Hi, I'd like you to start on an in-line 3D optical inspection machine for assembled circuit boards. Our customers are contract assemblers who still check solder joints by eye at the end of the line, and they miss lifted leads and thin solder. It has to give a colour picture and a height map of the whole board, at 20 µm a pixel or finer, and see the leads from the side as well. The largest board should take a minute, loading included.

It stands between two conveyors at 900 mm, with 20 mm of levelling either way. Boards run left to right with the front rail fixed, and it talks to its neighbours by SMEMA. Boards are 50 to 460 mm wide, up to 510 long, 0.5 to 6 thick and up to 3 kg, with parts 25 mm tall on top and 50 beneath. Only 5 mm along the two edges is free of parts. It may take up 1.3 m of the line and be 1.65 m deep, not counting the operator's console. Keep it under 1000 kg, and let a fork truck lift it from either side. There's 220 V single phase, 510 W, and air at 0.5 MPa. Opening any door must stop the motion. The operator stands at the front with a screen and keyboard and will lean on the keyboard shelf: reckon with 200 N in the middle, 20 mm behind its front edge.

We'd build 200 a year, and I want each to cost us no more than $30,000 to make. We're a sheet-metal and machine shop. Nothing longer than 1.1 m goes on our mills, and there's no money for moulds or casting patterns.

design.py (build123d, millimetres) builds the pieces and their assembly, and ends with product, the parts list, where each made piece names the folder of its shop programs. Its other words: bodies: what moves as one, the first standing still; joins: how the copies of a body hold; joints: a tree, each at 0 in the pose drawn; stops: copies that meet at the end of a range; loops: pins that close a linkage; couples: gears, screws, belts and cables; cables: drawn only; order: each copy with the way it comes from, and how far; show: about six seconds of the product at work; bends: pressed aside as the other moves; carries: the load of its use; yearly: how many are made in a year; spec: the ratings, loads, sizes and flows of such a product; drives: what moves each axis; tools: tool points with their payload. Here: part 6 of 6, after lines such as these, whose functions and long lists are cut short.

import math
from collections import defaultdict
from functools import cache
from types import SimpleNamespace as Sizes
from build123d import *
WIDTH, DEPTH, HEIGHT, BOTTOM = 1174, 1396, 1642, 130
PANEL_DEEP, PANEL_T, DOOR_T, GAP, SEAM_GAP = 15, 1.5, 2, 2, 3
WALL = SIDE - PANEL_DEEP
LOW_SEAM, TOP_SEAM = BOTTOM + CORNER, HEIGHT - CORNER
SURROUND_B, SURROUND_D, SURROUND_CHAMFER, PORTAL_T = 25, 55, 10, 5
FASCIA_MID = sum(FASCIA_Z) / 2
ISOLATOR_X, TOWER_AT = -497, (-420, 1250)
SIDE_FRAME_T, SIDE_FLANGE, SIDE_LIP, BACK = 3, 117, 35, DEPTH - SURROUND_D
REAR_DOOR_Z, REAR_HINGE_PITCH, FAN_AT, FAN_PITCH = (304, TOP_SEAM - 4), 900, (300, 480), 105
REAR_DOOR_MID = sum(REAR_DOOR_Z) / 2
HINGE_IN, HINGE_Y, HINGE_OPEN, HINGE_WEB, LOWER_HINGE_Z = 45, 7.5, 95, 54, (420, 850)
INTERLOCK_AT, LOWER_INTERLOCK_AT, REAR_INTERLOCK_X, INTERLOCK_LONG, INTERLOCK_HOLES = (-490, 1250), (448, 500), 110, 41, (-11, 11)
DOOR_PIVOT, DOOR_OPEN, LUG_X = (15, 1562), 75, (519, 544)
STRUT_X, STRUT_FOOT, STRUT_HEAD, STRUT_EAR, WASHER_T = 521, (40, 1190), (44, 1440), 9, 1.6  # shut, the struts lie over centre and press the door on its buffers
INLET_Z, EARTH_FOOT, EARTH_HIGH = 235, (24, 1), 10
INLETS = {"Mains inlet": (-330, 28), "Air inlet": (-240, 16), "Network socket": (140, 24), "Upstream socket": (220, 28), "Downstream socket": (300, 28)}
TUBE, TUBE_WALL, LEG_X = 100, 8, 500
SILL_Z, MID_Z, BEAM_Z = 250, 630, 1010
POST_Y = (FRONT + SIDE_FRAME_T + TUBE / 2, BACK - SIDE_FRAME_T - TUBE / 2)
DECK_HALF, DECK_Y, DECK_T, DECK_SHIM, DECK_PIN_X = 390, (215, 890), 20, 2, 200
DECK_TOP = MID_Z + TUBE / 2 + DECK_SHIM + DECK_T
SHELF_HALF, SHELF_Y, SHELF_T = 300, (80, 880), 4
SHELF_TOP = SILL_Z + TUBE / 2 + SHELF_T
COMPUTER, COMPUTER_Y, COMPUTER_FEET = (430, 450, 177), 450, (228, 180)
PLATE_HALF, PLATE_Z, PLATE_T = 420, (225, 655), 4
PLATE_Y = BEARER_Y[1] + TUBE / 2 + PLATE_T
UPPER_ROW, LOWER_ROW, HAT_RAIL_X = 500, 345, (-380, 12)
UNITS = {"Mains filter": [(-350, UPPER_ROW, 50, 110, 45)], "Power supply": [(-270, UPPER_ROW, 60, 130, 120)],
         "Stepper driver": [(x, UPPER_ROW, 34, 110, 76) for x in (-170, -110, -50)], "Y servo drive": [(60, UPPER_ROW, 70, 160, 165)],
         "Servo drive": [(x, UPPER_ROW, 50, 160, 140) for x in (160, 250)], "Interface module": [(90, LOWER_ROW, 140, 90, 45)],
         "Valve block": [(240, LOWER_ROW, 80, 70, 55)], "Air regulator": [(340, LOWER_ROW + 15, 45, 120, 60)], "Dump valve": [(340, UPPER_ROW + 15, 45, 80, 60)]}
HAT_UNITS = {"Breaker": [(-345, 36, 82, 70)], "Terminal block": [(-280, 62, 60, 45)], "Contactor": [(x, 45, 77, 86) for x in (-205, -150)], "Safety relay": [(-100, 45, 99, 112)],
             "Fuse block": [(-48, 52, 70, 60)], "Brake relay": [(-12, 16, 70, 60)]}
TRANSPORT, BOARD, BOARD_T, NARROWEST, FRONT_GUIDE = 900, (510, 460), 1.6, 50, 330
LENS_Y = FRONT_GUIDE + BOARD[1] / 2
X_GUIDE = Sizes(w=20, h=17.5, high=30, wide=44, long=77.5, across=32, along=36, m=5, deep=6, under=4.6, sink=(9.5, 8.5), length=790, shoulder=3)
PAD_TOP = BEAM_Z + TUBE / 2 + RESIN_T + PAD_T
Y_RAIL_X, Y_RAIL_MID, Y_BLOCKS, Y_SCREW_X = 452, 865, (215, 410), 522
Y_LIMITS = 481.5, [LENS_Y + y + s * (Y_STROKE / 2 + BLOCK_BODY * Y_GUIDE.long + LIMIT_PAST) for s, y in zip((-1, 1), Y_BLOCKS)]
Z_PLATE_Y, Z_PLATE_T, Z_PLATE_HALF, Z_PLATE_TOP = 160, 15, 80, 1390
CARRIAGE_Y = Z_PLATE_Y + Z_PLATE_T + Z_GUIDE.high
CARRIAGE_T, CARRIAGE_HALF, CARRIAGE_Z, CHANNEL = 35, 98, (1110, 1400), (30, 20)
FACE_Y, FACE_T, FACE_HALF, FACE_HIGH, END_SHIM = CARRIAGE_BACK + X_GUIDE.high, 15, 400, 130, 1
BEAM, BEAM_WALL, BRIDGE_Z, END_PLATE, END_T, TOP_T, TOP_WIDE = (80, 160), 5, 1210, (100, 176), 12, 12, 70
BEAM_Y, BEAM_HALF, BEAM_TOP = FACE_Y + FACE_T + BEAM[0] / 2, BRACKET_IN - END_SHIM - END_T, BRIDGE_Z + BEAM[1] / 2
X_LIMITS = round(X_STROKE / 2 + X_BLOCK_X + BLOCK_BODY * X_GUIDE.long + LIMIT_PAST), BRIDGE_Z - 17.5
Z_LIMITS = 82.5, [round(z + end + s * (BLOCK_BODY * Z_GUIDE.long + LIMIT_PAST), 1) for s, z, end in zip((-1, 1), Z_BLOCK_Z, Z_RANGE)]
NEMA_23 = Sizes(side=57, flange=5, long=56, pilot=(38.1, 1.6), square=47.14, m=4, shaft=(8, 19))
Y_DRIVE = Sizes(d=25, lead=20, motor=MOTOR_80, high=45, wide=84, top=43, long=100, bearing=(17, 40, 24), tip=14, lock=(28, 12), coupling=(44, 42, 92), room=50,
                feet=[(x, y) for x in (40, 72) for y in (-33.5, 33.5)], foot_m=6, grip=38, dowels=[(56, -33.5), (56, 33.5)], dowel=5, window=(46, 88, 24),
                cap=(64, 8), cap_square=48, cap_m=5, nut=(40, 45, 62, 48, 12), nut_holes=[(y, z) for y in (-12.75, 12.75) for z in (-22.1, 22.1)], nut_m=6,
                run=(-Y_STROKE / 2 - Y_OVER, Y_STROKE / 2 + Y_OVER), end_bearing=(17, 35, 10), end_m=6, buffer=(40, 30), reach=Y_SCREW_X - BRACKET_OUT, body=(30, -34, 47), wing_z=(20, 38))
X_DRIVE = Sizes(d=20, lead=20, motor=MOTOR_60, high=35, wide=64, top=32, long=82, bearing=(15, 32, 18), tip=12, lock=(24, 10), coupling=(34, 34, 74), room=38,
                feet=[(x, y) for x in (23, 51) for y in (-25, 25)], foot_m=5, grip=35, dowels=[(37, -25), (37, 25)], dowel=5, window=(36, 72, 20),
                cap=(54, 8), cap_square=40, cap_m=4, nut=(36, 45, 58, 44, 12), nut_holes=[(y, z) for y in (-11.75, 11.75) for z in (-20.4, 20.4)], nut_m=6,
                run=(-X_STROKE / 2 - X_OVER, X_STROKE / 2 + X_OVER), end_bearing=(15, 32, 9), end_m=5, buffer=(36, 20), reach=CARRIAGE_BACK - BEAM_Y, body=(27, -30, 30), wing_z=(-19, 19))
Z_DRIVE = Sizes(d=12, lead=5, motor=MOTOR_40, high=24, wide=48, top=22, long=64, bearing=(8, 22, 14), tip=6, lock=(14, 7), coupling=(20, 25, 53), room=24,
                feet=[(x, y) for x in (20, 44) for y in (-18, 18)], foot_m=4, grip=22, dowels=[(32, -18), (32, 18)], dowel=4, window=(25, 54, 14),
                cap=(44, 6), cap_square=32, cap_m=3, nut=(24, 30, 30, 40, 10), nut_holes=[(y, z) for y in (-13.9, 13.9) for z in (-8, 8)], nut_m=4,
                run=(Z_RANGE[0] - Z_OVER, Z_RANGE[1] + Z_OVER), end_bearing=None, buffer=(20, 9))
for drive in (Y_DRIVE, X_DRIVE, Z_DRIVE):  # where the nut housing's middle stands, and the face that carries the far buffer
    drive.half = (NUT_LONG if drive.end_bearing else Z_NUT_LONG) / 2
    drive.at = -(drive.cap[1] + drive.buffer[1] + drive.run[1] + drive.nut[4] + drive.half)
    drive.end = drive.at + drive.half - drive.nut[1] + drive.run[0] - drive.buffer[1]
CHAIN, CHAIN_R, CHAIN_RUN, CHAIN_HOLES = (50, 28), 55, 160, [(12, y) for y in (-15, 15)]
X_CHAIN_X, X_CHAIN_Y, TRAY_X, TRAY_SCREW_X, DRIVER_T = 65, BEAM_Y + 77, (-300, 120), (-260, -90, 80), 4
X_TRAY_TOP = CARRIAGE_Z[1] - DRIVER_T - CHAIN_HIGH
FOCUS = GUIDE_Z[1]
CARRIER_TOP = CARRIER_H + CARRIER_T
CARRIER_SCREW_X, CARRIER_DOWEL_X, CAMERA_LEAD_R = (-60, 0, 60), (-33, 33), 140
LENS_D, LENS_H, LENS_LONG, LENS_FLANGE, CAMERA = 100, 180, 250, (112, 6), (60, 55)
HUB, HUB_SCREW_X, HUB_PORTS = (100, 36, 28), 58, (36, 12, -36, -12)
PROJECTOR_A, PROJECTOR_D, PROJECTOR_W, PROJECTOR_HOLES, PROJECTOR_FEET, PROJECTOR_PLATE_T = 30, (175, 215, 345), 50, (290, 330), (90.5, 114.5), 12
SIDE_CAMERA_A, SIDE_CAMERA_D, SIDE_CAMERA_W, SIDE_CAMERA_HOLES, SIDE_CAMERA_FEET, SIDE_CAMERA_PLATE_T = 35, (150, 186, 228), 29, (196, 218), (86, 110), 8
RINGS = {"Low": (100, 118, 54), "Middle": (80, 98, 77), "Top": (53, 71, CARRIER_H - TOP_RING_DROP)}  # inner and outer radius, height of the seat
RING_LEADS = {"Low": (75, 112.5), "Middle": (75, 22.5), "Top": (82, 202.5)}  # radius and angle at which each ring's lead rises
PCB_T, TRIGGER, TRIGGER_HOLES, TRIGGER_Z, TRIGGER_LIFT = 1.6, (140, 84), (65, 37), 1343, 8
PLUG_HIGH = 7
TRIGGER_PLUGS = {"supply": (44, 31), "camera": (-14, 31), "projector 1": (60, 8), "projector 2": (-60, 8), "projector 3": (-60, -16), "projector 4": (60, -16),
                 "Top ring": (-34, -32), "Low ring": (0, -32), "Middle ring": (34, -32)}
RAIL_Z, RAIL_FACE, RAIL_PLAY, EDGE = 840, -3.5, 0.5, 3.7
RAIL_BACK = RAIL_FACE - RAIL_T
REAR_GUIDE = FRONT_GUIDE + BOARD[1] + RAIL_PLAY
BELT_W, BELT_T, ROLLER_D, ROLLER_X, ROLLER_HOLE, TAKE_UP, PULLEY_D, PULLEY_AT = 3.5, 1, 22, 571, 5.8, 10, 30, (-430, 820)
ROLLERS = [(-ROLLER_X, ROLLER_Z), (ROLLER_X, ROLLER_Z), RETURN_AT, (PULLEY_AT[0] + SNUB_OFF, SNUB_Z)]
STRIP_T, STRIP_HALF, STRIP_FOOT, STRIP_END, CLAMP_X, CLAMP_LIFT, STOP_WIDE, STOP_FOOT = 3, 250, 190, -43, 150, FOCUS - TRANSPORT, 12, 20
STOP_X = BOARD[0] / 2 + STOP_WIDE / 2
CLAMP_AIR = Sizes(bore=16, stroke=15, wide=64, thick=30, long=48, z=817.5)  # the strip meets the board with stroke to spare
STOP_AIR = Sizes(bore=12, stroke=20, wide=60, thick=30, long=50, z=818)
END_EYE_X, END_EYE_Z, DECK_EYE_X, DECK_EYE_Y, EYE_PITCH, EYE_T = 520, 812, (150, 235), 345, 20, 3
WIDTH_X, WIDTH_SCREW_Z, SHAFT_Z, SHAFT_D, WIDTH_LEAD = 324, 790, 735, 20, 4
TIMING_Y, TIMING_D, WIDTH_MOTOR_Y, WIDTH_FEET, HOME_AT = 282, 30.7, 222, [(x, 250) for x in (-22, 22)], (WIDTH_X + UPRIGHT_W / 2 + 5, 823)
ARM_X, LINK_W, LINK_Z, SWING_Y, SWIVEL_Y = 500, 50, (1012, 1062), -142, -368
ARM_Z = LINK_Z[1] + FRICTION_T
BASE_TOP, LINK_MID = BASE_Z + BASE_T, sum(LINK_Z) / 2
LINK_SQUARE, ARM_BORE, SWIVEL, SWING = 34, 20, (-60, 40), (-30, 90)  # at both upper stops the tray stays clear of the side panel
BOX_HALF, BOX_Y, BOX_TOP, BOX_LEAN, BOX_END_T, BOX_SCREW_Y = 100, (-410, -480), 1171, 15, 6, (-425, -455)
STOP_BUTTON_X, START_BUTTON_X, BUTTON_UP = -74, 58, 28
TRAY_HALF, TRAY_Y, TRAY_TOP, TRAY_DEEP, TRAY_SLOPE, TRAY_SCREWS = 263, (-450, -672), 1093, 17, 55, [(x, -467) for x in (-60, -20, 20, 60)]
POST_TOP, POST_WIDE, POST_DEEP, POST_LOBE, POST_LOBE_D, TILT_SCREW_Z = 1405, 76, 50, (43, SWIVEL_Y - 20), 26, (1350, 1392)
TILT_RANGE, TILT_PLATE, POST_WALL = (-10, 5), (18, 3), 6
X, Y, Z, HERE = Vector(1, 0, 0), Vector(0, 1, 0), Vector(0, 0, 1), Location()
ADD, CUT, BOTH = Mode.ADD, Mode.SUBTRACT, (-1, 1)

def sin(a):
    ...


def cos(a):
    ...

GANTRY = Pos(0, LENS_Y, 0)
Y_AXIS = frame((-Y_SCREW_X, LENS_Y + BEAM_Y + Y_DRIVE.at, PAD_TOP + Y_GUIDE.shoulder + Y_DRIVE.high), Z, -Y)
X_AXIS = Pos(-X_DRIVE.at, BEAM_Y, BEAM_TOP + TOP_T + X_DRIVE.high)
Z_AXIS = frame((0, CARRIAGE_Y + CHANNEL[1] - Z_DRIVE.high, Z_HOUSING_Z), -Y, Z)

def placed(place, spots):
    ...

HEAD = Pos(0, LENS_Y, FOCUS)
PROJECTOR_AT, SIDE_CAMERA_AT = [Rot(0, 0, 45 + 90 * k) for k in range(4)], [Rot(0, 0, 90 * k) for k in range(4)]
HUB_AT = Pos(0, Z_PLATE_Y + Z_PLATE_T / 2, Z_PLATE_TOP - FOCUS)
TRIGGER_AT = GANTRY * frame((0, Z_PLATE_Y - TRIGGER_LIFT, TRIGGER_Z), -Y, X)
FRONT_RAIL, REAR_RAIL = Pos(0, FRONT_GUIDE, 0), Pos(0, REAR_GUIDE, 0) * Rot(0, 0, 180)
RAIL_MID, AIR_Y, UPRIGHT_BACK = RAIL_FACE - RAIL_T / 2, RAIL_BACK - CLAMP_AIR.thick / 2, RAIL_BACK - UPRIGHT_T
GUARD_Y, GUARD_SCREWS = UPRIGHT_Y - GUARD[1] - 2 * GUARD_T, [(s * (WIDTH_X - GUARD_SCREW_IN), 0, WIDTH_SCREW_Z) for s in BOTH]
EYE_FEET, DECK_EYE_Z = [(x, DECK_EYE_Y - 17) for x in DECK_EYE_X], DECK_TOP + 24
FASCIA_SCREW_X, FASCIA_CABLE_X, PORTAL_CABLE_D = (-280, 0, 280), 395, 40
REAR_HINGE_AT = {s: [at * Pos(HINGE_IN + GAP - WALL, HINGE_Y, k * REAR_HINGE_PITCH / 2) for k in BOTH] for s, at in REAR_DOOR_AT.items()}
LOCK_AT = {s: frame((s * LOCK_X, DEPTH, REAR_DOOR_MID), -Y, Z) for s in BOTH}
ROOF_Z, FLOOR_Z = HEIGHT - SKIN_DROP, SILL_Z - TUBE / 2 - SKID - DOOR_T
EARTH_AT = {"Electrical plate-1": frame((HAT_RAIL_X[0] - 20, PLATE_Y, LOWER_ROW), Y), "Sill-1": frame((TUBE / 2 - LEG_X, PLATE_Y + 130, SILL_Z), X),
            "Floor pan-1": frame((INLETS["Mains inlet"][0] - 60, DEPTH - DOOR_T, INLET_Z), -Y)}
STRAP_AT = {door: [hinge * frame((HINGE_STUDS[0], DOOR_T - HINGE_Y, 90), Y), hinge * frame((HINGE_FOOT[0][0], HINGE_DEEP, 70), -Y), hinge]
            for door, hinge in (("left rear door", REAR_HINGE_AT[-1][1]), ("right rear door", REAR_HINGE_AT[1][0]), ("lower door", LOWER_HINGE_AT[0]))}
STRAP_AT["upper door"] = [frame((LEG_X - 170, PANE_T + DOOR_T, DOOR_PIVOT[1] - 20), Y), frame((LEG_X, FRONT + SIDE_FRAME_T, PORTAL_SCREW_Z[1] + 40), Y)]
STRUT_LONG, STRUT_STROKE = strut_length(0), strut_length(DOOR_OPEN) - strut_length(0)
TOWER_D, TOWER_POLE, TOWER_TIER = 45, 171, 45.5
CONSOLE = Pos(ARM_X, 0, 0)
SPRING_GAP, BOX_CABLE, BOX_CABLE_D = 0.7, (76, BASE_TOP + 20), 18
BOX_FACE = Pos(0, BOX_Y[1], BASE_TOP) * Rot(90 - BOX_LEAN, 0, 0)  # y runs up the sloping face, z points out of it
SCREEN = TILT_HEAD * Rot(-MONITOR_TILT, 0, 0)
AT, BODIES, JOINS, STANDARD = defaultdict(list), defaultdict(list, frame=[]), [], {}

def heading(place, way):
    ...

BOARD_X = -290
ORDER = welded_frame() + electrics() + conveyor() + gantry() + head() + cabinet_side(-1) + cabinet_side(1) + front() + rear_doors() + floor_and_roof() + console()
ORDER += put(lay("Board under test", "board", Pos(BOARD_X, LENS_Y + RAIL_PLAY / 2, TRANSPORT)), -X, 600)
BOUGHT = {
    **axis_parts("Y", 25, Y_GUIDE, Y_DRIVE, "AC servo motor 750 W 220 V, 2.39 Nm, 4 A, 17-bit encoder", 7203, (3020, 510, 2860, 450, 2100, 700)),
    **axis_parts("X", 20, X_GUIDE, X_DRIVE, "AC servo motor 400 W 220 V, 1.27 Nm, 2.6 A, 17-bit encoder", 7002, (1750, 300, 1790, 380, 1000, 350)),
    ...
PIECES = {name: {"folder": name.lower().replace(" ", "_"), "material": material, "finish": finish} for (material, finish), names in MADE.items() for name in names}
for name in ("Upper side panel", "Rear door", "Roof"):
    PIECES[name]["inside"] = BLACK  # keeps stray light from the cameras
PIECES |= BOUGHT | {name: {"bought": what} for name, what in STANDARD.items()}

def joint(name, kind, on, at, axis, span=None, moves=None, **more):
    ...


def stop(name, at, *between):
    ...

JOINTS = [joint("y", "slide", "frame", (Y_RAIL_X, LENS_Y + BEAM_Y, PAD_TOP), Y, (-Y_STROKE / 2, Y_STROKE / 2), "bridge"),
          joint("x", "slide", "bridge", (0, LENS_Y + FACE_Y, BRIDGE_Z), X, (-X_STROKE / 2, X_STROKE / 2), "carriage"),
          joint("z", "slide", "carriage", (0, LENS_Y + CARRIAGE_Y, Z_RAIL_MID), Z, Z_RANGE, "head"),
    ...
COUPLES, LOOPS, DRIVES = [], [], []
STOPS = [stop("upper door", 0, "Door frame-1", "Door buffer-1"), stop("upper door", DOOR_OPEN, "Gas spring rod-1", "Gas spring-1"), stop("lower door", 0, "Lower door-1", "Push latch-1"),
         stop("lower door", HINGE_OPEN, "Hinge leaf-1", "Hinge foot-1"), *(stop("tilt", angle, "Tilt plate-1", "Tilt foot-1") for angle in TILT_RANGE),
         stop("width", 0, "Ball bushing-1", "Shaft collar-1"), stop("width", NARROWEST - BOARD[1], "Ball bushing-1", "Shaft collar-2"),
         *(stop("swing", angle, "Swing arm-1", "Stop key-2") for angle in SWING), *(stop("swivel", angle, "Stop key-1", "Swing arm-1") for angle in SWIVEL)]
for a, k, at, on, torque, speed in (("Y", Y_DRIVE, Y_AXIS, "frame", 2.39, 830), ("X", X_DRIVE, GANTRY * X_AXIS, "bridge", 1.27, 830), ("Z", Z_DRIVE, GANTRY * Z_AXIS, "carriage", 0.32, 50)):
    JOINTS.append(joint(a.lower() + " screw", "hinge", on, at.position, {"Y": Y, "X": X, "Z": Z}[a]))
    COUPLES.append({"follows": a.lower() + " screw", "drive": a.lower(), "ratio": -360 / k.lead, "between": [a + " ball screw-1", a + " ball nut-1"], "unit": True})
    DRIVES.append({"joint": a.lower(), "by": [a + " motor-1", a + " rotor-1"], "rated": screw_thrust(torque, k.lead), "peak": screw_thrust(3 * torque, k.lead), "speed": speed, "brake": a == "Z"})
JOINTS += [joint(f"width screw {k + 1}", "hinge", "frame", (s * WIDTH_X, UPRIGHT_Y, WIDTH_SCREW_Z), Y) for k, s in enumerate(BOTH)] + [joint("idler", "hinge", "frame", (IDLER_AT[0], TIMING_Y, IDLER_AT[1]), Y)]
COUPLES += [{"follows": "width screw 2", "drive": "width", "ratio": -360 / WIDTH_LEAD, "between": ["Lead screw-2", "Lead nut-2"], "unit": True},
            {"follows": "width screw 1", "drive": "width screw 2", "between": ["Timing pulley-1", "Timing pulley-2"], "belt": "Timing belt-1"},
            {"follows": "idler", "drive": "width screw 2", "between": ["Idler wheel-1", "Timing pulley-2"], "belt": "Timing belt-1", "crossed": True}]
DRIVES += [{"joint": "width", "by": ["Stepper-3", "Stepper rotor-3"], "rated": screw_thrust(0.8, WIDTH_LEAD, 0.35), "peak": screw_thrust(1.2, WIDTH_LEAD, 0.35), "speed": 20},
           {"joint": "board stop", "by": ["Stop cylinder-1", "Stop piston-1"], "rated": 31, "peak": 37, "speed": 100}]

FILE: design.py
for n, (side, on, at) in enumerate((("front", "frame", FRONT_RAIL), ("rear", "rear rail", REAR_RAIL)), 1):
    JOINTS += [joint(side + " belt", "hinge", on, placed(at, [(PULLEY_AT[0], 0, PULLEY_AT[1])])[0], Y), joint(side + " clamp", "slide", on, placed(at, [(CLAMP_X, AIR_Y, RAIL_Z)])[0], Z, (0, CLAMP_LIFT))]
    DRIVES += [{"joint": side + " belt", "by": [f"Stepper-{n}", f"Stepper rotor-{n}"], "rated": 0.8, "peak": 1.2, "speed": 740},
               {"joint": side + " clamp", "by": [f"Clamp cylinder-{2 * n}", f"Clamp piston-{2 * n}"], "rated": 150, "peak": 180, "speed": 35}]  # two cylinders at 0.5 and 0.6 MPa
    for k, (x, z) in enumerate(ROLLERS, 1):
        JOINTS.append(joint(f"{side} roller {k}", "hinge", on, placed(at, [(x, 0, z)])[0], Y))
        COUPLES.append({"follows": f"{side} roller {k}", "drive": side + " belt", "between": [f"Roller-{4 * n - 4 + k}", f"Drive pulley-{n}"], "belt": f"Edge belt-{n}", "crossed": k == len(ROLLERS)})
for n, (s, side) in enumerate(zip(BOTH, ("left", "right")), 1):
    hinge = REAR_HINGE_AT[s][0]
    JOINTS += [joint(side + " rear door", "hinge", "frame", hinge.position, heading(hinge, -Z), (0, HINGE_OPEN), after={side + " lock": 90}, holds_by="hand"),
               joint(side + " lock", "hinge", side + " rear door", LOCK_AT[s].position, Y * s, (0, 90), holds_by=[f"Lock housing-{n}", f"Lock insert-{n}"]), joint(side + " strut rod", "hinge", "frame", (s * STRUT_X, *STRUT_FOOT), X),
               joint(side + " strut", "slide", side + " strut rod", (s * STRUT_X, *STRUT_FOOT), heading(AT["Gas spring"][0], -Z), (-3, STRUT_STROKE))]
    STOPS += [stop(side + " rear door", 0, f"Rear door-{n}", f"Door magnet-{n}"), stop(side + " rear door", HINGE_OPEN, f"Hinge leaf-{2 * n + 2}", f"Hinge foot-{2 * n + 2}")]
    STOPS += [stop(side + " lock", angle, f"Lock insert-{n}", f"Lock housing-{n}") for angle in (0, 90)]
    LOOPS.append({"between": [side + " strut", "upper door"], "at": [s * STRUT_X, *STRUT_HEAD], "axis": [1, 0, 0]})
JOINTS.append(joint("board", "slide", "front clamp", (BOARD_X, LENS_Y, TRANSPORT), -X, (BOARD_X, 600), loose=True))

# ================================================================ cables and hoses, all of them
POWER, SERVO, SIGNAL, DATA, EARTH, HOSE = "black rubber", "#d96a1c plastic", "grey plastic", "#6a4a9c plastic", "#9bb52c plastic", "#3f7fd0 plastic"
FLOOR_RUN, DECK_RUN, SIDE_RUN = FLOOR_Z + DOOR_T + 4.5, DECK_TOP + 3, MID_Z + TUBE / 2 + 4  # heights at which cables lie
FRONT_RISE, REAR_DROP, BACK_DROP = POST_Y[0] + TUBE / 2 + 27, PLATE_Y + 200, BACK + 24  # where they rise and drop, along y
COMPUTER_BACK, LANE, LAYER = COMPUTER_Y + COMPUTER[1] / 2, 7, 8


def to(**move):
    """A straight move: the coordinates that change; `on` names a new body, and `r` the radius of the corner at its end."""
    return move

def cable(d, finish, body, start, *moves):
    """A cable from `start` by straight moves or through points, with its corners rounded."""
    spots = [(body, Vector(start), 0)]
    for move in moves:
        move, last = move if isinstance(move, dict) else dict(zip("xyz", move)), spots[-1][1]
        point, body = Vector(move.get("x", last.X), move.get("y", last.Y), move.get("z", last.Z)), move.get("on", body)
        spots += [(body, point, move.get("r", 5 * d))] * ((point - last).length > 0.01)
    legs = [b[1] - a[1] for a, b in zip(spots, spots[1:])]
    room = [leg.length / (1 if k in (0, len(legs) - 1) else 2) for k, leg in enumerate(legs)]
    through = [(*spots[0][:2], legs[0])]
    for k, (on, point, r) in enumerate(spots[1:-1]):
        half = legs[k].get_angle(legs[k + 1]) / 2
        back = min(r * sin(half) / cos(half), room[k], room[k + 1])
        through += [(on, point - legs[k].normalized() * back, legs[k]), (on, point + legs[k + 1].normalized() * back, legs[k + 1])]
    through.append((*spots[-1][:2], legs[-1]))
    through = through[:1] + [b for a, b in zip(through, through[1:]) if (b[1] - a[1]).length > 0.5]
    return {"d": d, "finish": finish, "through": [[on, [round(c, 1) + 0.0 for c in p], [round(c, 3) + 0.0 for c in way.normalized()]] for on, p, way in through]}


def plug(name, row, across=0, copy=0):
    """A plug or terminal of a unit on the electrical plate; row is -1, 0 or 1 from below."""
    if name in UNITS:
        x, z, _, h, d = UNITS[name][copy]
        return Vector(x + across, PLATE_Y + d, z + 0.3 * h * row)
    x, _, h, d = HAT_UNITS[name][copy]
    return Vector(x + across, PLATE_Y + d - 18 * abs(row), LOWER_ROW + row * (h / 4 + 11))


def into(end, y):
    """The last moves of a cable that comes from above or below at `y` and ends in a plug on the plate."""
    return to(x=end.X, y=y), to(z=end.Z), end


def jumper(d, finish, a, b, y=REAR_DROP):
    return cable(d, finish, "frame", a, to(y=y), to(x=b.X, z=b.Z), b)


def port(k, z):
    return Vector(28 + 22 * k, COMPUTER_BACK - 3, SHELF_TOP + z)


def inlet(name):
    return Vector(INLETS[name][0], DEPTH - 22, INLET_Z)


def lug(place):
    return placed(place, [(0, 0, EARTH_HIGH)])[0]


def round_the_plate(x, z):
    """From the computer's back past the plate's right edge."""
    return to(y=COMPUTER_BACK + 115), to(x=x, z=z), to(y=REAR_DROP + 20)


def plate_wiring():
    drives = [("Y servo drive", 0), ("Servo drive", 0), ("Servo drive", 1)]
    steppers = [("Stepper driver", k) for k in range(3)]
    wires = [jumper(6, POWER, plug("Mains filter", 0), plug("Breaker", 1), PLATE_Y + 100), jumper(6, POWER, plug("Breaker", -1), plug("Terminal block", -1, -15), PLATE_Y + 90),
             jumper(5, POWER, plug("Terminal block", 1, -15), plug("Power supply", -1), PLATE_Y + 150), jumper(6, POWER, plug("Terminal block", 1, 15), plug("Contactor", 1, -11), PLATE_Y + 115),
             jumper(6, POWER, plug("Contactor", -1, -11), plug("Contactor", -1, -11, 1), PLATE_Y + 115), jumper(6, POWER, plug("Contactor", 1, -11, 1), plug("Y servo drive", 1, -14)),
             jumper(5, POWER, plug("Power supply", 0), plug("Fuse block", 0), PLATE_Y + 200), jumper(4, POWER, plug("Fuse block", -1, -8), plug("Contactor", 1, 11), PLATE_Y + 160), jumper(4, POWER, plug("Contactor", -1, 11), plug("Contactor", -1, 11, 1), PLATE_Y + 130),
             jumper(4, POWER, plug("Contactor", 1, 11, 1), plug("Stepper driver", -1, -6), PLATE_Y + 125), jumper(4, POWER, plug("Fuse block", 1, -8), plug("Safety relay", 1, -6), PLATE_Y + 175),
             jumper(4, POWER, plug("Fuse block", 1, 8), plug("Interface module", 1, -42), PLATE_Y + 100), jumper(4, SIGNAL, plug("Safety relay", -1, 6), plug("Interface module", -1, -42), PLATE_Y + 135),
             jumper(4, SIGNAL, plug("Interface module", -1, 42), plug("Valve block", -1, -20), PLATE_Y + 80), jumper(3, SIGNAL, plug("Interface module", -1, 32), plug("Air regulator", -1), PLATE_Y + 95),
             jumper(6, HOSE, plug("Air regulator", 0), plug("Dump valve", -1), PLATE_Y + 95), jumper(6, HOSE, plug("Dump valve", 0), plug("Valve block", 0, 20), PLATE_Y + 110),
             jumper(4, EARTH, plug("Terminal block", -1, 15), lug(EARTH_AT["Electrical plate-1"]), PLATE_Y + 105),
             cable(4, EARTH, "frame", plug("Terminal block", -1), to(y=EARTH_AT["Sill-1"].position.Y), to(z=SILL_Z), lug(EARTH_AT["Sill-1"]))]
    wires += [jumper(3, POWER, plug("Contactor", 1, 6, 1), plug("Dump valve", 1, -8), PLATE_Y + 215), jumper(3, POWER, plug("Dump valve", 1, 8), plug("Valve block", 0, -20), PLATE_Y + 165),
              jumper(3, POWER, plug("Fuse block", -1, 18), plug("Brake relay", -1), PLATE_Y + 85), jumper(3, SIGNAL, plug("Safety relay", -1, 15), plug("Brake relay", 0), PLATE_Y + 145),
              jumper(4, POWER, plug("Brake relay", 1), plug("Servo drive", -1, -12, 1), PLATE_Y + 195), jumper(4, SIGNAL, plug("Safety relay", 1, 15), plug("Y servo drive", -1, -20), PLATE_Y + 205)]
    wires += [jumper(4, SIGNAL, plug(a[0], -1, -4, a[1]), plug(b[0], -1, -14, b[1]) + Z * 10, PLATE_Y + 190) for a, b in zip(drives, drives[1:])]  # quick stop and safe torque off
    wires += [jumper(3, SIGNAL, plug("Safety relay", 0), plug("Contactor", 0, 0, k), PLATE_Y + 150 - 15 * k) for k in (0, 1)]
    wires += [jumper(6, POWER, plug(a[0], 1, 12, a[1]), plug(b[0], 1, -12, b[1])) for a, b in zip(drives, drives[1:])]
    wires += [jumper(4, POWER, plug(a[0], -1, 6, a[1]), plug(b[0], -1, -6, b[1]), PLATE_Y + 105) for a, b in zip(steppers, steppers[1:])]
    wires += [jumper(4, SIGNAL, plug("Interface module", 1, 10 * k - 30), plug(name, 0, -8, copy), PLATE_Y + 185) for k, (name, copy) in enumerate(steppers + drives)]
    wires += [cable(7, POWER, "frame", (-190, COMPUTER_BACK, SHELF_TOP + 40), to(y=COMPUTER_BACK + 115), to(x=-PLATE_HALF - 30), to(y=PLATE_Y + 125), to(x=plug("Terminal block", 0).X - 15, z=LOWER_ROW), plug("Terminal block", 0, -15)),
              cable(8, SIGNAL, "frame", port(7, 60), *round_the_plate(PLATE_HALF + 30, LOWER_ROW + 30), to(x=plug("Interface module", 0).X + 38, z=LOWER_ROW), plug("Interface module", 0, 38))]
    return wires


def supply_lines():
    """From the inlets, and along the floor pan to the front."""
    air, wires = plug("Air regulator", 1), []
    for k, start, y in ((-5, inlet("Mains inlet"), BACK + 8), (5, plug("Mains filter", -1), REAR_DROP + 40)):
        x = k - FASCIA_CABLE_X
        wires.append(cable(7, POWER, "frame", start, to(y=y), to(z=FLOOR_RUN), to(x=x, y=y - 130), to(y=FRONT_RISE), to(z=FASCIA_MID + k), to(y=SURROUND_D - 15), to(x=ISOLATOR_X + 22)))
    wires.append(jumper(4, EARTH, inlet("Mains inlet") - X * 8, lug(EARTH_AT["Floor pan-1"]), BACK + 12))
    wires.append(cable(8, HOSE, "frame", inlet("Air inlet"), to(y=BACK + 4), to(z=air.Z), to(y=REAR_DROP + 100), to(x=air.X), air))
    for k, name in enumerate(("Upstream socket", "Downstream socket")):
        end = plug("Interface module", 0, 10 + 10 * k)
        wires.append(cable(6, SIGNAL, "frame", inlet(name), to(y=BACK + 8), to(z=end.Z), to(y=REAR_DROP + 60 + 15 * k), to(x=end.X), end))
    wires.append(cable(6, DATA, "frame", port(4, 60), to(y=COMPUTER_BACK + 60), to(x=SHELF_HALF + 30), to(z=FLOOR_RUN), to(y=REAR_DROP), to(x=INLETS["Network socket"][0]), to(y=BACK + 8), to(z=INLET_Z), inlet("Network socket")))
    end = plug("Safety relay", -1, -6)
    wires.append(cable(4, SIGNAL, "frame", (INTERLOCK_AT[0] + 13, SURROUND_D - 20, INTERLOCK_AT[1]), to(x=15 + SIDE_FLANGE - WALL), to(y=FRONT_RISE - 15), to(z=FLOOR_RUN + 30), to(x=-FASCIA_CABLE_X - 20, y=FRONT_RISE + 25, z=FLOOR_RUN),
                       to(y=REAR_DROP - 30), *into(end, REAR_DROP - 30)))
    x, z = LOWER_INTERLOCK_AT
    wires.append(cable(4, SIGNAL, "frame", (x - 13, SURROUND_D - 20, z), to(x=FASCIA_CABLE_X + 20), to(y=FRONT_RISE), to(z=FLOOR_RUN), to(y=REAR_DROP - 15), *into(plug("Safety relay", 0) - Z * 14, REAR_DROP - 15)))
    for s, side in zip(BOTH, ("left", "right")):
        start, end = plug("Terminal block", -1, 7 * s), lug(STRAP_AT[side + " rear door"][1])
        wires.append(cable(4, EARTH, "frame", start, to(y=REAR_DROP + 70), to(x=s * (LEG_X - 80), z=end.Z), to(y=end.Y), end))
    end = lug(STRAP_AT["lower door"][1])
    wires.append(cable(4, EARTH, "frame", plug("Terminal block", -1, -24), to(y=REAR_DROP - 100), to(z=FLOOR_RUN), to(x=15 - FASCIA_CABLE_X), to(y=FRONT_RISE), to(z=end.Z), to(y=end.Y), end))
    return wires


def console_lines():
    """Through the arm block, the bracket and the swing arm to the monitor and the buttons."""
    def along_arm(k, lift):
        x = ARM_X + 4 * k
        return (to(y=FRONT_RISE + 6 * k), to(z=LINK_MID + lift), to(y=SURROUND_D - 13 - 3 * k), to(x=x), to(y=SWING_Y - 38), to(on="arm", y=SWING_Y - 90, z=ARM_Z + 9), to(y=SWIVEL_Y + 62 + 6 * k),
                to(z=BASE_TOP - 2))

    def to_monitor(x):
        """A loop behind the monitor pays out what swing and swivel take."""
        end = placed(SCREEN, [(x, -sum(TILT_PLATE), -58)])[0]
        return to(on="console", y=SWIVEL_Y + POST_DEEP / 2 + 22, z=end.Z + 100), to(x=end.X), to(z=end.Z), to(on="monitor", y=end.Y)

    links = [placed(CONSOLE * BOX_FACE, [(x, BUTTON_UP + k * 4, -DOOR_T - 13) for x in (START_BUTTON_X - 14, STOP_BUTTON_X + 14)]) for k in BOTH]
    contact = placed(CONSOLE * BOX_FACE, [(START_BUTTON_X + 6, BUTTON_UP, -DOOR_T - 26)])[0]
    wires = [cable(5, POWER, "frame", plug("Fuse block", -1, 6), to(y=REAR_DROP - 60), to(z=FLOOR_RUN), to(x=FASCIA_CABLE_X - 6), *along_arm(-1, -2), *to_monitor(-80)),
             cable(5, POWER, "frame", port(1, 60), to(y=COMPUTER_BACK + 40), to(x=FASCIA_CABLE_X + 6), *along_arm(1, -2), *to_monitor(80)),
             cable(4, SIGNAL, "frame", plug("Safety relay", 1, 6), to(y=REAR_DROP - 45), to(z=FLOOR_RUN), to(x=FASCIA_CABLE_X), *along_arm(0, 3), to(z=BOX_CABLE[1] + 15), to(on="console", x=ARM_X + 60, y=SWIVEL_Y + 100),
                   to(x=ARM_X + 125, y=SWIVEL_Y + 60), to(x=ARM_X + BOX_CABLE[0], y=SWIVEL_Y, z=BOX_CABLE[1]), to(y=BOX_Y[0] - 14), contact)]
    return wires + [cable(4, SIGNAL, "console", *ends) for ends in links]


def cabinet_lines():
    def down_the_back(x, end, k):
        return to(z=PLATE_Z[1] + 120 + 8 * k), to(x=x), to(y=REAR_DROP + 50), *into(end, REAR_DROP + 50)

    wires = [cable(5, SIGNAL, "frame", (*TOWER_AT, ROOF_Z + TOWER_POLE), to(z=TOP_SEAM - 30), to(x=-FAN_AT[0] - 85, y=BACK_DROP), *down_the_back(-FAN_AT[0] - 85, plug("Interface module", 0, -42), 0))]
    for k, (s, side) in enumerate(zip(BOTH, ("left", "right")), 1):
        body, z = side + " rear door", REAR_DOOR_MID - s * FAN_AT[1]
        wires.append(cable(4, SIGNAL, "frame", (s * REAR_INTERLOCK_X, BACK + 17, BEAM_Z - 18), *down_the_back(s * (REAR_INTERLOCK_X + 100), plug("Safety relay", 0, 5 * s) + Z * 14, 2 + k)))
        wires.append(cable(3, POWER, body, (s * FAN_AT[0], BACK_DROP + 10, z + s * 60), to(z=z + s * 110), to(x=s * (WALL - 60)), to(z=z + s * 160), to(on="frame", y=BACK_DROP - 5, z=PLATE_Z[1] + 120 - s * 60),
                           *down_the_back(s * (LEG_X - 90), plug("Interface module", 0, -42 + 8 * k), k)))
    for door, (moving, fixed, *hinge) in STRAP_AT.items():
        pin = [p for at in hinge for p in placed(at, [(0, 0, 120), (0, 0, 70)])]  # along the hinge's axis, where the opening door twists the strap but does not pull it
        out, back = (placed(at, [(0, 0, EARTH_HIGH + far)])[0] for at, far in zip((moving, fixed), (100, 45) if door == "upper door" else (16, 16)))
        wires.append(cable(3, EARTH, door, lug(moving), out, *pin[:1], *[to(on="frame", x=p.X, y=p.Y, z=p.Z) for p in pin[1:] + [back]], lug(fixed)))
    return wires


def conveyor_lines():
    def along_side(x, end, k):
        return to(x=x), to(y=REAR_DROP + 8 * k), *into(end, REAR_DROP + 8 * k)

    def slack(start_z, z):
        """The loop under the rear rail, which is anchored in the middle of the rail's travel."""
        return to(z=start_z), to(on="frame", y=LENS_Y + 40), to(z=z)

    plug_y, plug_z, wires = RAIL_BACK - NEMA_23.long + 10, NEMA_23.side / 2 + 12, []
    motors = [((PULLEY_AT[0], FRONT_GUIDE + plug_y, PULLEY_AT[1] - plug_z), "frame", [to(z=SIDE_RUN)], PULLEY_AT[0]),
              ((-PULLEY_AT[0], REAR_GUIDE - plug_y, PULLEY_AT[1] - plug_z), "rear rail", slack(SIDE_RUN + 60, SIDE_RUN), -PULLEY_AT[0]),
              ((WIDTH_X, WIDTH_MOTOR_Y - NEMA_23.long + 10, WIDTH_SCREW_Z - plug_z), "frame", [to(z=SIDE_RUN)], DECK_HALF + 25)]
    for k, (start, body, moves, x) in enumerate(motors):
        wires.append(cable(5, POWER, body, start, *moves, *along_side(x, plug("Stepper driver", 1, 0, k), k)))
    for k, s in enumerate(BOTH):
        wires.append(cable(3, SIGNAL, "frame", (s * (END_EYE_X - 15.5), FRONT_GUIDE + 9, END_EYE_Z), to(x=s * (END_EYE_X - 35)), to(z=SIDE_RUN), to(x=s * (DECK_HALF + 52), y=FRONT_GUIDE + 150),
                           *along_side(s * (DECK_HALF + 52), plug("Interface module", -1, 8 * k - 32), 3 + k)))
    for k, x in enumerate(DECK_EYE_X):
        wires.append(cable(3, SIGNAL, "frame", (x, DECK_EYE_Y + 16, DECK_EYE_Z), to(y=DECK_EYE_Y + 40), to(y=DECK_EYE_Y + 90, z=DECK_RUN), *along_side(x, plug("Interface module", -1, 8 * k - 16), 5 + k)))
    wires.append(cable(4, SIGNAL, "frame", (HOME_AT[0], HOME_AT[1] + 12.5, DECK_TOP + 6), *along_side(HOME_AT[0], plug("Interface module", -1), 7)))
    cylinders = (("front", CLAMP_AIR, -CLAMP_X), ("front", CLAMP_AIR, CLAMP_X), ("front", STOP_AIR, STOP_X), ("rear", CLAMP_AIR, -CLAMP_X), ("rear", CLAMP_AIR, CLAMP_X))
    for n, (side, c, middle) in enumerate(cylinders):  # two hoses, and the lead of the reed switches
        top = c.z + 11 + c.stroke + c.long
        lines = [(4, HOSE, 8 * s, 6, plug("Valve block", 1, 10 * n + 2.5 * s - 20) - Z * 4 * s) for s in BOTH] + [(3, SIGNAL, -16, 0, plug("Interface module", -1, (-38, -20, -2, 16, 44)[n]) - Z * 6)]
        for k, (d, finish, u, up, end) in enumerate(lines, 3 * n):
            if side == "front":
                wires.append(cable(d, finish, "frame", (middle + u, FRONT_GUIDE + AIR_Y, top + up), to(z=top + 22), to(y=GUARD_Y - 8 - 4.5 * k), to(z=DECK_RUN), *along_side(40 + 6 * k, end, 8 + k / 3)))
            else:
                wires.append(cable(d, finish, "rear rail", (middle + u, REAR_GUIDE - AIR_Y, top + up), to(z=top + 22), to(y=REAR_GUIDE - AIR_Y + 40), *slack(DECK_RUN + 50, DECK_RUN), *along_side(middle + u, end, 8 + k / 3)))
    return wires


def hub_socket(s):
    """The supply (-1) and fibre (1) sockets on top of the camera hub."""
    return placed(HEAD * HUB_AT, [(s * 14, -15, HUB[2] + 8)])[0]


def gantry_lines():
    """Ten cables rise outside the right Y beam and run through the Y chain in two layers, and seven of them on through the X chain."""
    beam_y, chain_y, gap_x = LENS_Y + BEAM_Y, LENS_Y + X_CHAIN_Y, (LEG_X + TUBE / 2 + WALL - SIDE_FRAME_T) / 2

    def to_bridge(lane, layer):
        across, up = LANE * (lane - 2), LAYER * (layer - 0.5)
        low, r = PAD_TOP + CHAIN[1] / 2 + up, CHAIN_R - up
        return (to(z=low), to(x=Y_SCREW_X + across, y=REAR_DROP - 50), to(y=beam_y - CHAIN_RUN - r, r=r), to(z=low + 2 * r, r=r), to(on="bridge", y=beam_y))

    def to_carriage(lane, layer):
        across, up = LANE * (lane - 2), LAYER * (layer - 0.5)
        low, r = X_TRAY_TOP + CHAIN[1] / 2 + up, CHAIN_R - up
        return (*to_bridge(lane, layer), to(y=chain_y + across), to(z=low), to(x=X_CHAIN_X - CHAIN_RUN - r, r=r), to(z=low + 2 * r, r=r), to(on="carriage", x=X_CHAIN_X), to(x=X_CHAIN_X + 60 + across + 4 * up))

    def motor_plugs(at, k):
        return placed(at, [(k.long + k.motor.long - back, 0, k.motor.side / 2 + 12) for back in (34, 10)])

    def to_gap(k):
        return to(y=REAR_DROP + 50 + 8 * k), to(z=BEAM_Z - TUBE / 2 - 30), to(x=gap_x)

    def rising(start, k):
        return "frame", start, *to_gap(k)

    def from_computer(start, k):
        return "frame", start, to(y=COMPUTER_BACK + 115), to(x=PLATE_HALF + 15, z=LOWER_ROW + 110 + 10 * k), *to_gap(k)

    wires = []
    for k, (d, finish, row) in enumerate(((6, SERVO, -1), (5, DATA, 0))):  # power, then encoder
        y, x, z = (motor_plugs(at, drive)[k] for at, drive in ((Y_AXIS, Y_DRIVE), (GANTRY * X_AXIS, X_DRIVE), (GANTRY * Z_AXIS, Z_DRIVE)))
        wires.append(cable(d, finish, "frame", y, to(z=y.Z + 35 + 8 * k), to(y=FRONT_RISE + 8 * k), to(x=5 + TUBE / 2 - LEG_X), to(z=FLOOR_RUN), to(y=REAR_DROP + 20 + 8 * k), *into(plug("Y servo drive", row, 14), REAR_DROP + 20 + 8 * k)))
        wires.append(cable(d, finish, *rising(plug("Servo drive", row, 10 - 8 * k), k), *to_bridge(2 + k, 0), to(y=chain_y + 25 + 8 * k), to(z=x.Z + 35), to(x=x.X, y=x.Y), x))
        wires.append(cable(d, finish, *rising(plug("Servo drive", row, 10 - 8 * k, 1), 2 + k), *to_carriage(2 + k, 1), to(z=z.Z), to(y=z.Y - 40), to(x=z.X, y=z.Y - 40), z))

    # the two limit switches of an axis share one cable
    switch_y, land = Y_LIMITS[1], LENS_Y + FACE_Y - X_GUIDE.shoulder - 6
    wires.append(cable(4, SIGNAL, "frame", (Y_LIMITS[0], switch_y[0] + 12.5, PAD_TOP + 3), to(y=switch_y[1] - 12.5)))
    wires.append(cable(4, SIGNAL, *rising(plug("Interface module", -1, 8), -1), to(z=PAD_TOP + 35), to(x=Y_LIMITS[0], y=switch_y[1] - 60, z=PAD_TOP + 9), to(y=switch_y[1] - 12.5)))
    wires.append(cable(4, SIGNAL, "bridge", (12.5 - X_LIMITS[0], land, X_LIMITS[1]), to(x=X_LIMITS[0] - 12.5)))
    wires.append(cable(4, SIGNAL, *rising(plug("Interface module", -1, 16), 4), *to_bridge(0, 0), to(y=chain_y - 12), to(x=BEAM_HALF - 8), to(z=BRIDGE_Z - BEAM[1] / 2 - 6), to(y=land), to(z=X_LIMITS[1]), to(x=X_LIMITS[0] + 12.5)))
    switch_z, face = Z_LIMITS[1], LENS_Y + CARRIAGE_Y - 6
    wires.append(cable(4, SIGNAL, "carriage", (Z_LIMITS[0], face, switch_z[0] + 12.5), to(z=switch_z[1] - 12.5)))
    wires.append(cable(4, SIGNAL, *rising(plug("Interface module", -1, 24), 5), *to_carriage(1, 0), to(z=CARRIAGE_Z[1] + 30), to(x=Z_LIMITS[0], y=face), to(z=switch_z[1] + 12.5)))

    socket, camera_top = placed(TRIGGER_AT, [(*TRIGGER_PLUGS["supply"], PCB_T + PLUG_HIGH)])[0], FOCUS + LENS_H + LENS_LONG + CAMERA[1] + 10
    for d, finish, start, lane, u in ((6, POWER, rising(plug("Fuse block", 1, 18), 6), 0, -2), (4, SIGNAL, from_computer(port(5, 60), 7), 4, 3)):  # 24 V, and RS-485
        wires.append(cable(d, finish, *start, *to_carriage(lane, 1), to(z=CARRIAGE_Z[1] + 70), to(y=LENS_Y + CARRIAGE_Y + 30), to(on="head", x=socket.X + u, y=socket.Y - 35, z=CARRIAGE_Z[1] + 50), to(z=socket.Z), socket + X * u))
    wires.append(cable(5, DATA, *from_computer(port(6, 125), 8), *to_carriage(1, 1), to(z=camera_top + 60), to(y=LENS_Y + Z_PLATE_Y - 40), to(on="head", x=14, y=LENS_Y, z=camera_top + 45), to(z=camera_top)))
    link = hub_socket(1)
    wires.append(cable(5, DATA, *from_computer(port(6, 95), 9), *to_carriage(4, 0), to(z=link.Z + 75), to(y=link.Y), to(on="head", x=link.X, z=link.Z + 45), link))
    return wires


def head_lines():
    def to_socket(name):
        socket = placed(TRIGGER_AT, [(*TRIGGER_PLUGS[name], PCB_T + PLUG_HIGH)])[0]
        return to(z=socket.Z), to(x=socket.X, y=socket.Y - 30), socket

    camera_z, wires = FOCUS + LENS_H + LENS_LONG + CAMERA[1] / 2, []
    for k, at in enumerate(HEAD * at for at in PROJECTOR_AT):
        wires.append(cable(4, POWER, "head", *placed(at * Rot(0, PROJECTOR_A, 0), [(0, 0, PROJECTOR_D[2] + back) for back in (8, 20)]), *to_socket(f"projector {k + 1}")))
    for k, at in enumerate(HEAD * at for at in SIDE_CAMERA_AT):
        end = placed(HEAD * HUB_AT, [(HUB_PORTS[k], Z_PLATE_T / 2 - HUB[1] - 8, HUB[2] / 2)])[0]
        past = placed(at, [(CAMERA[0], 0, end.Z - FOCUS)]) + [Vector(-CAMERA[0], LENS_Y, end.Z)] * (k == 3)  # round the main camera
        wires.append(cable(3.5, DATA, "head", *placed(at * Rot(0, SIDE_CAMERA_A, 0), [(0, 0, SIDE_CAMERA_D[2] + 8), (0, 0, CAMERA_LEAD_R / sin(SIDE_CAMERA_A))]), to(z=FOCUS + CARRIER_TOP + 40),
                           *past, to(x=end.X, y=end.Y - 35), end))
    for name, (r, a) in RING_LEADS.items():
        inner, outer, h = RINGS[name]
        start, corner = placed(HEAD * Rot(0, 0, a), [(radius, 0, h - PCB_T - 4.5) for radius in ((inner + outer) / 2, r)])
        wires.append(cable(3, POWER, "head", start, to(x=corner.X, y=corner.Y, r=10), *to_socket(name + " ring")))
    top = camera_z + CAMERA[1] / 2 + 10
    return wires + [cable(4, POWER, "head", start, to(z=start.Z + 25), to(y=LENS_Y + 80), *to_socket("camera")) for start in (Vector(-14, LENS_Y, top), hub_socket(-1))]  # one split lead


# 220 V, from the inlet by isolator, filter and breaker C10 to the terminals, 2.3 A rated: computer 1.1 A, the 24 V supply, and by both contactors the servo drives. It lies behind the locked rear doors.
#   Y drive (16 A peak) feeds the Y motor (4 A, 12 A peak); the X and Z drives (10 A peak) feed the X motor (2.6 A, 7.8 A peak) and the Z motor (1.1 A, 3.3 A peak).
#   Each motor has a power cable of 0.75 mm2 cores and an encoder cable to its drive.
# 24 V 15 A, earthed extra-low voltage, from the supply to six fuses:
#   T8A by both contactors to three stepper drivers (4.2 A peak) for the belts and the width (2.8 A a phase), to the dump valve (0.1 A) and to the common of the two valves (0.1 A each);
#   T5A straight to the trigger board (3.9 A), which feeds three light rings (0.3 A each at most), four projectors (0.5 A each), the main camera (0.35 A) and the camera hub with its four side cameras (0.65 A);
#   T2A to the interface module, whose outputs switch the two valves, two fans (0.2 A each) and the tower (0.15 A); T2A to the monitor (1.05 A), so that no mains lead runs in the console's arm;
#   T1A to the safety relay (0.2 A) and the contactor coils (0.4 A); T1A by the brake relay to the Z brake (0.3 A), in two cores of the Z power cable.
#   The brake relay's coil lies in series with the Z drive's brake output and a contact of the safety relay.
# The computer commands the trigger board by an RS-485 lead of its own. The board fires lights, projectors, main camera and hub; one fibre brings the main camera's pictures, another the hub's.
# Inputs of the interface module: six limit switches, the width's home switch, four board sensors, the reed switches of five cylinders, the pressure switch, the safety relay's state and both SMEMA sockets.
# The stop button and the interlocks of all four doors open both channels of the safety relay. Its instant contacts order a quick stop of the servo drives (Y stands in 0.05 s and 20 mm); 0.1 s later its delayed ones
#   switch their torque off, set the Z brake and drop both contactors, so that steppers and valves are dead and the dump valve lets the air out. The start button resets it. The computer stays on.
# Earth runs from the inlet to the floor pan and the terminals, from these to plate, frame, both side frames and portal, and by a strap to each door.
# Air at 0.5 MPa runs from the inlet by the regulator and the dump valve to two valves: one lifts and lowers the four clamp cylinders, the other the stop.
CABLES = plate_wiring() + supply_lines() + console_lines() + cabinet_lines() + conveyor_lines() + gantry_lines() + head_lines()

RUN_IN = -BOARD_X * 360 / (math.pi * (PULLEY_D + BELT_T))
GRIP = FOCUS - TRANSPORT - BOARD_T

product = {
    "name": "In-line 3D optical inspection machine", "yearly": 200, "pieces": PIECES, "bodies": dict(BODIES), "joins": JOINS, "joints": JOINTS, "stops": STOPS, "loops": LOOPS, "couples": COUPLES,
    "drives": DRIVES, "tools": [{"on": "Lens-1", "at": [0, LENS_Y, FOCUS], "payload_kg": 0}], "cables": CABLES, "order": ORDER,
    "bends": [[f"Edge belt-{n}", f"Clamp strip-{n}"] for n in (1, 2)],
    "carries": [{"on": ["Edge belt-1", "Edge belt-2"], "newtons": 30}, {"on": ["Keyboard tray-1"], "newtons": 80}],
    "show": [{"move": {"swing": SWING[1], "swivel": -20}, "seconds": 0.8}, {"move": {"upper door": DOOR_OPEN}, "seconds": 0.7},
             {"move": {"board stop": STOP_AIR.stroke, "front belt": RUN_IN, "rear belt": RUN_IN, "board": BOARD_X}, "seconds": 1},
             {"move": {"front clamp": GRIP, "rear clamp": GRIP, "x": -220, "y": -200}, "seconds": 0.7}, {"light": True, "move": {"x": 220}, "seconds": 0.8}, {"move": {"y": 0, "z": 25}, "seconds": 0.5},
             {"move": {"x": -220, "z": 0}, "seconds": 0.8}, {"move": {"y": 200}, "seconds": 0.5}, {"move": {"x": 220}, "seconds": 0.8}],
    "spec": {"grams": 970000, "volts": 220, "watts": 510, "mates": [["Tilt plate-1", "VESA 100"]],
             "loads": [{"on": "Keyboard tray-1", "newtons": 200, "way": [0, 0, -1], "at": [ARM_X, TRAY_Y[1] + 20, TRAY_TOP]}]},  # an operator leans on the tray's edge
}
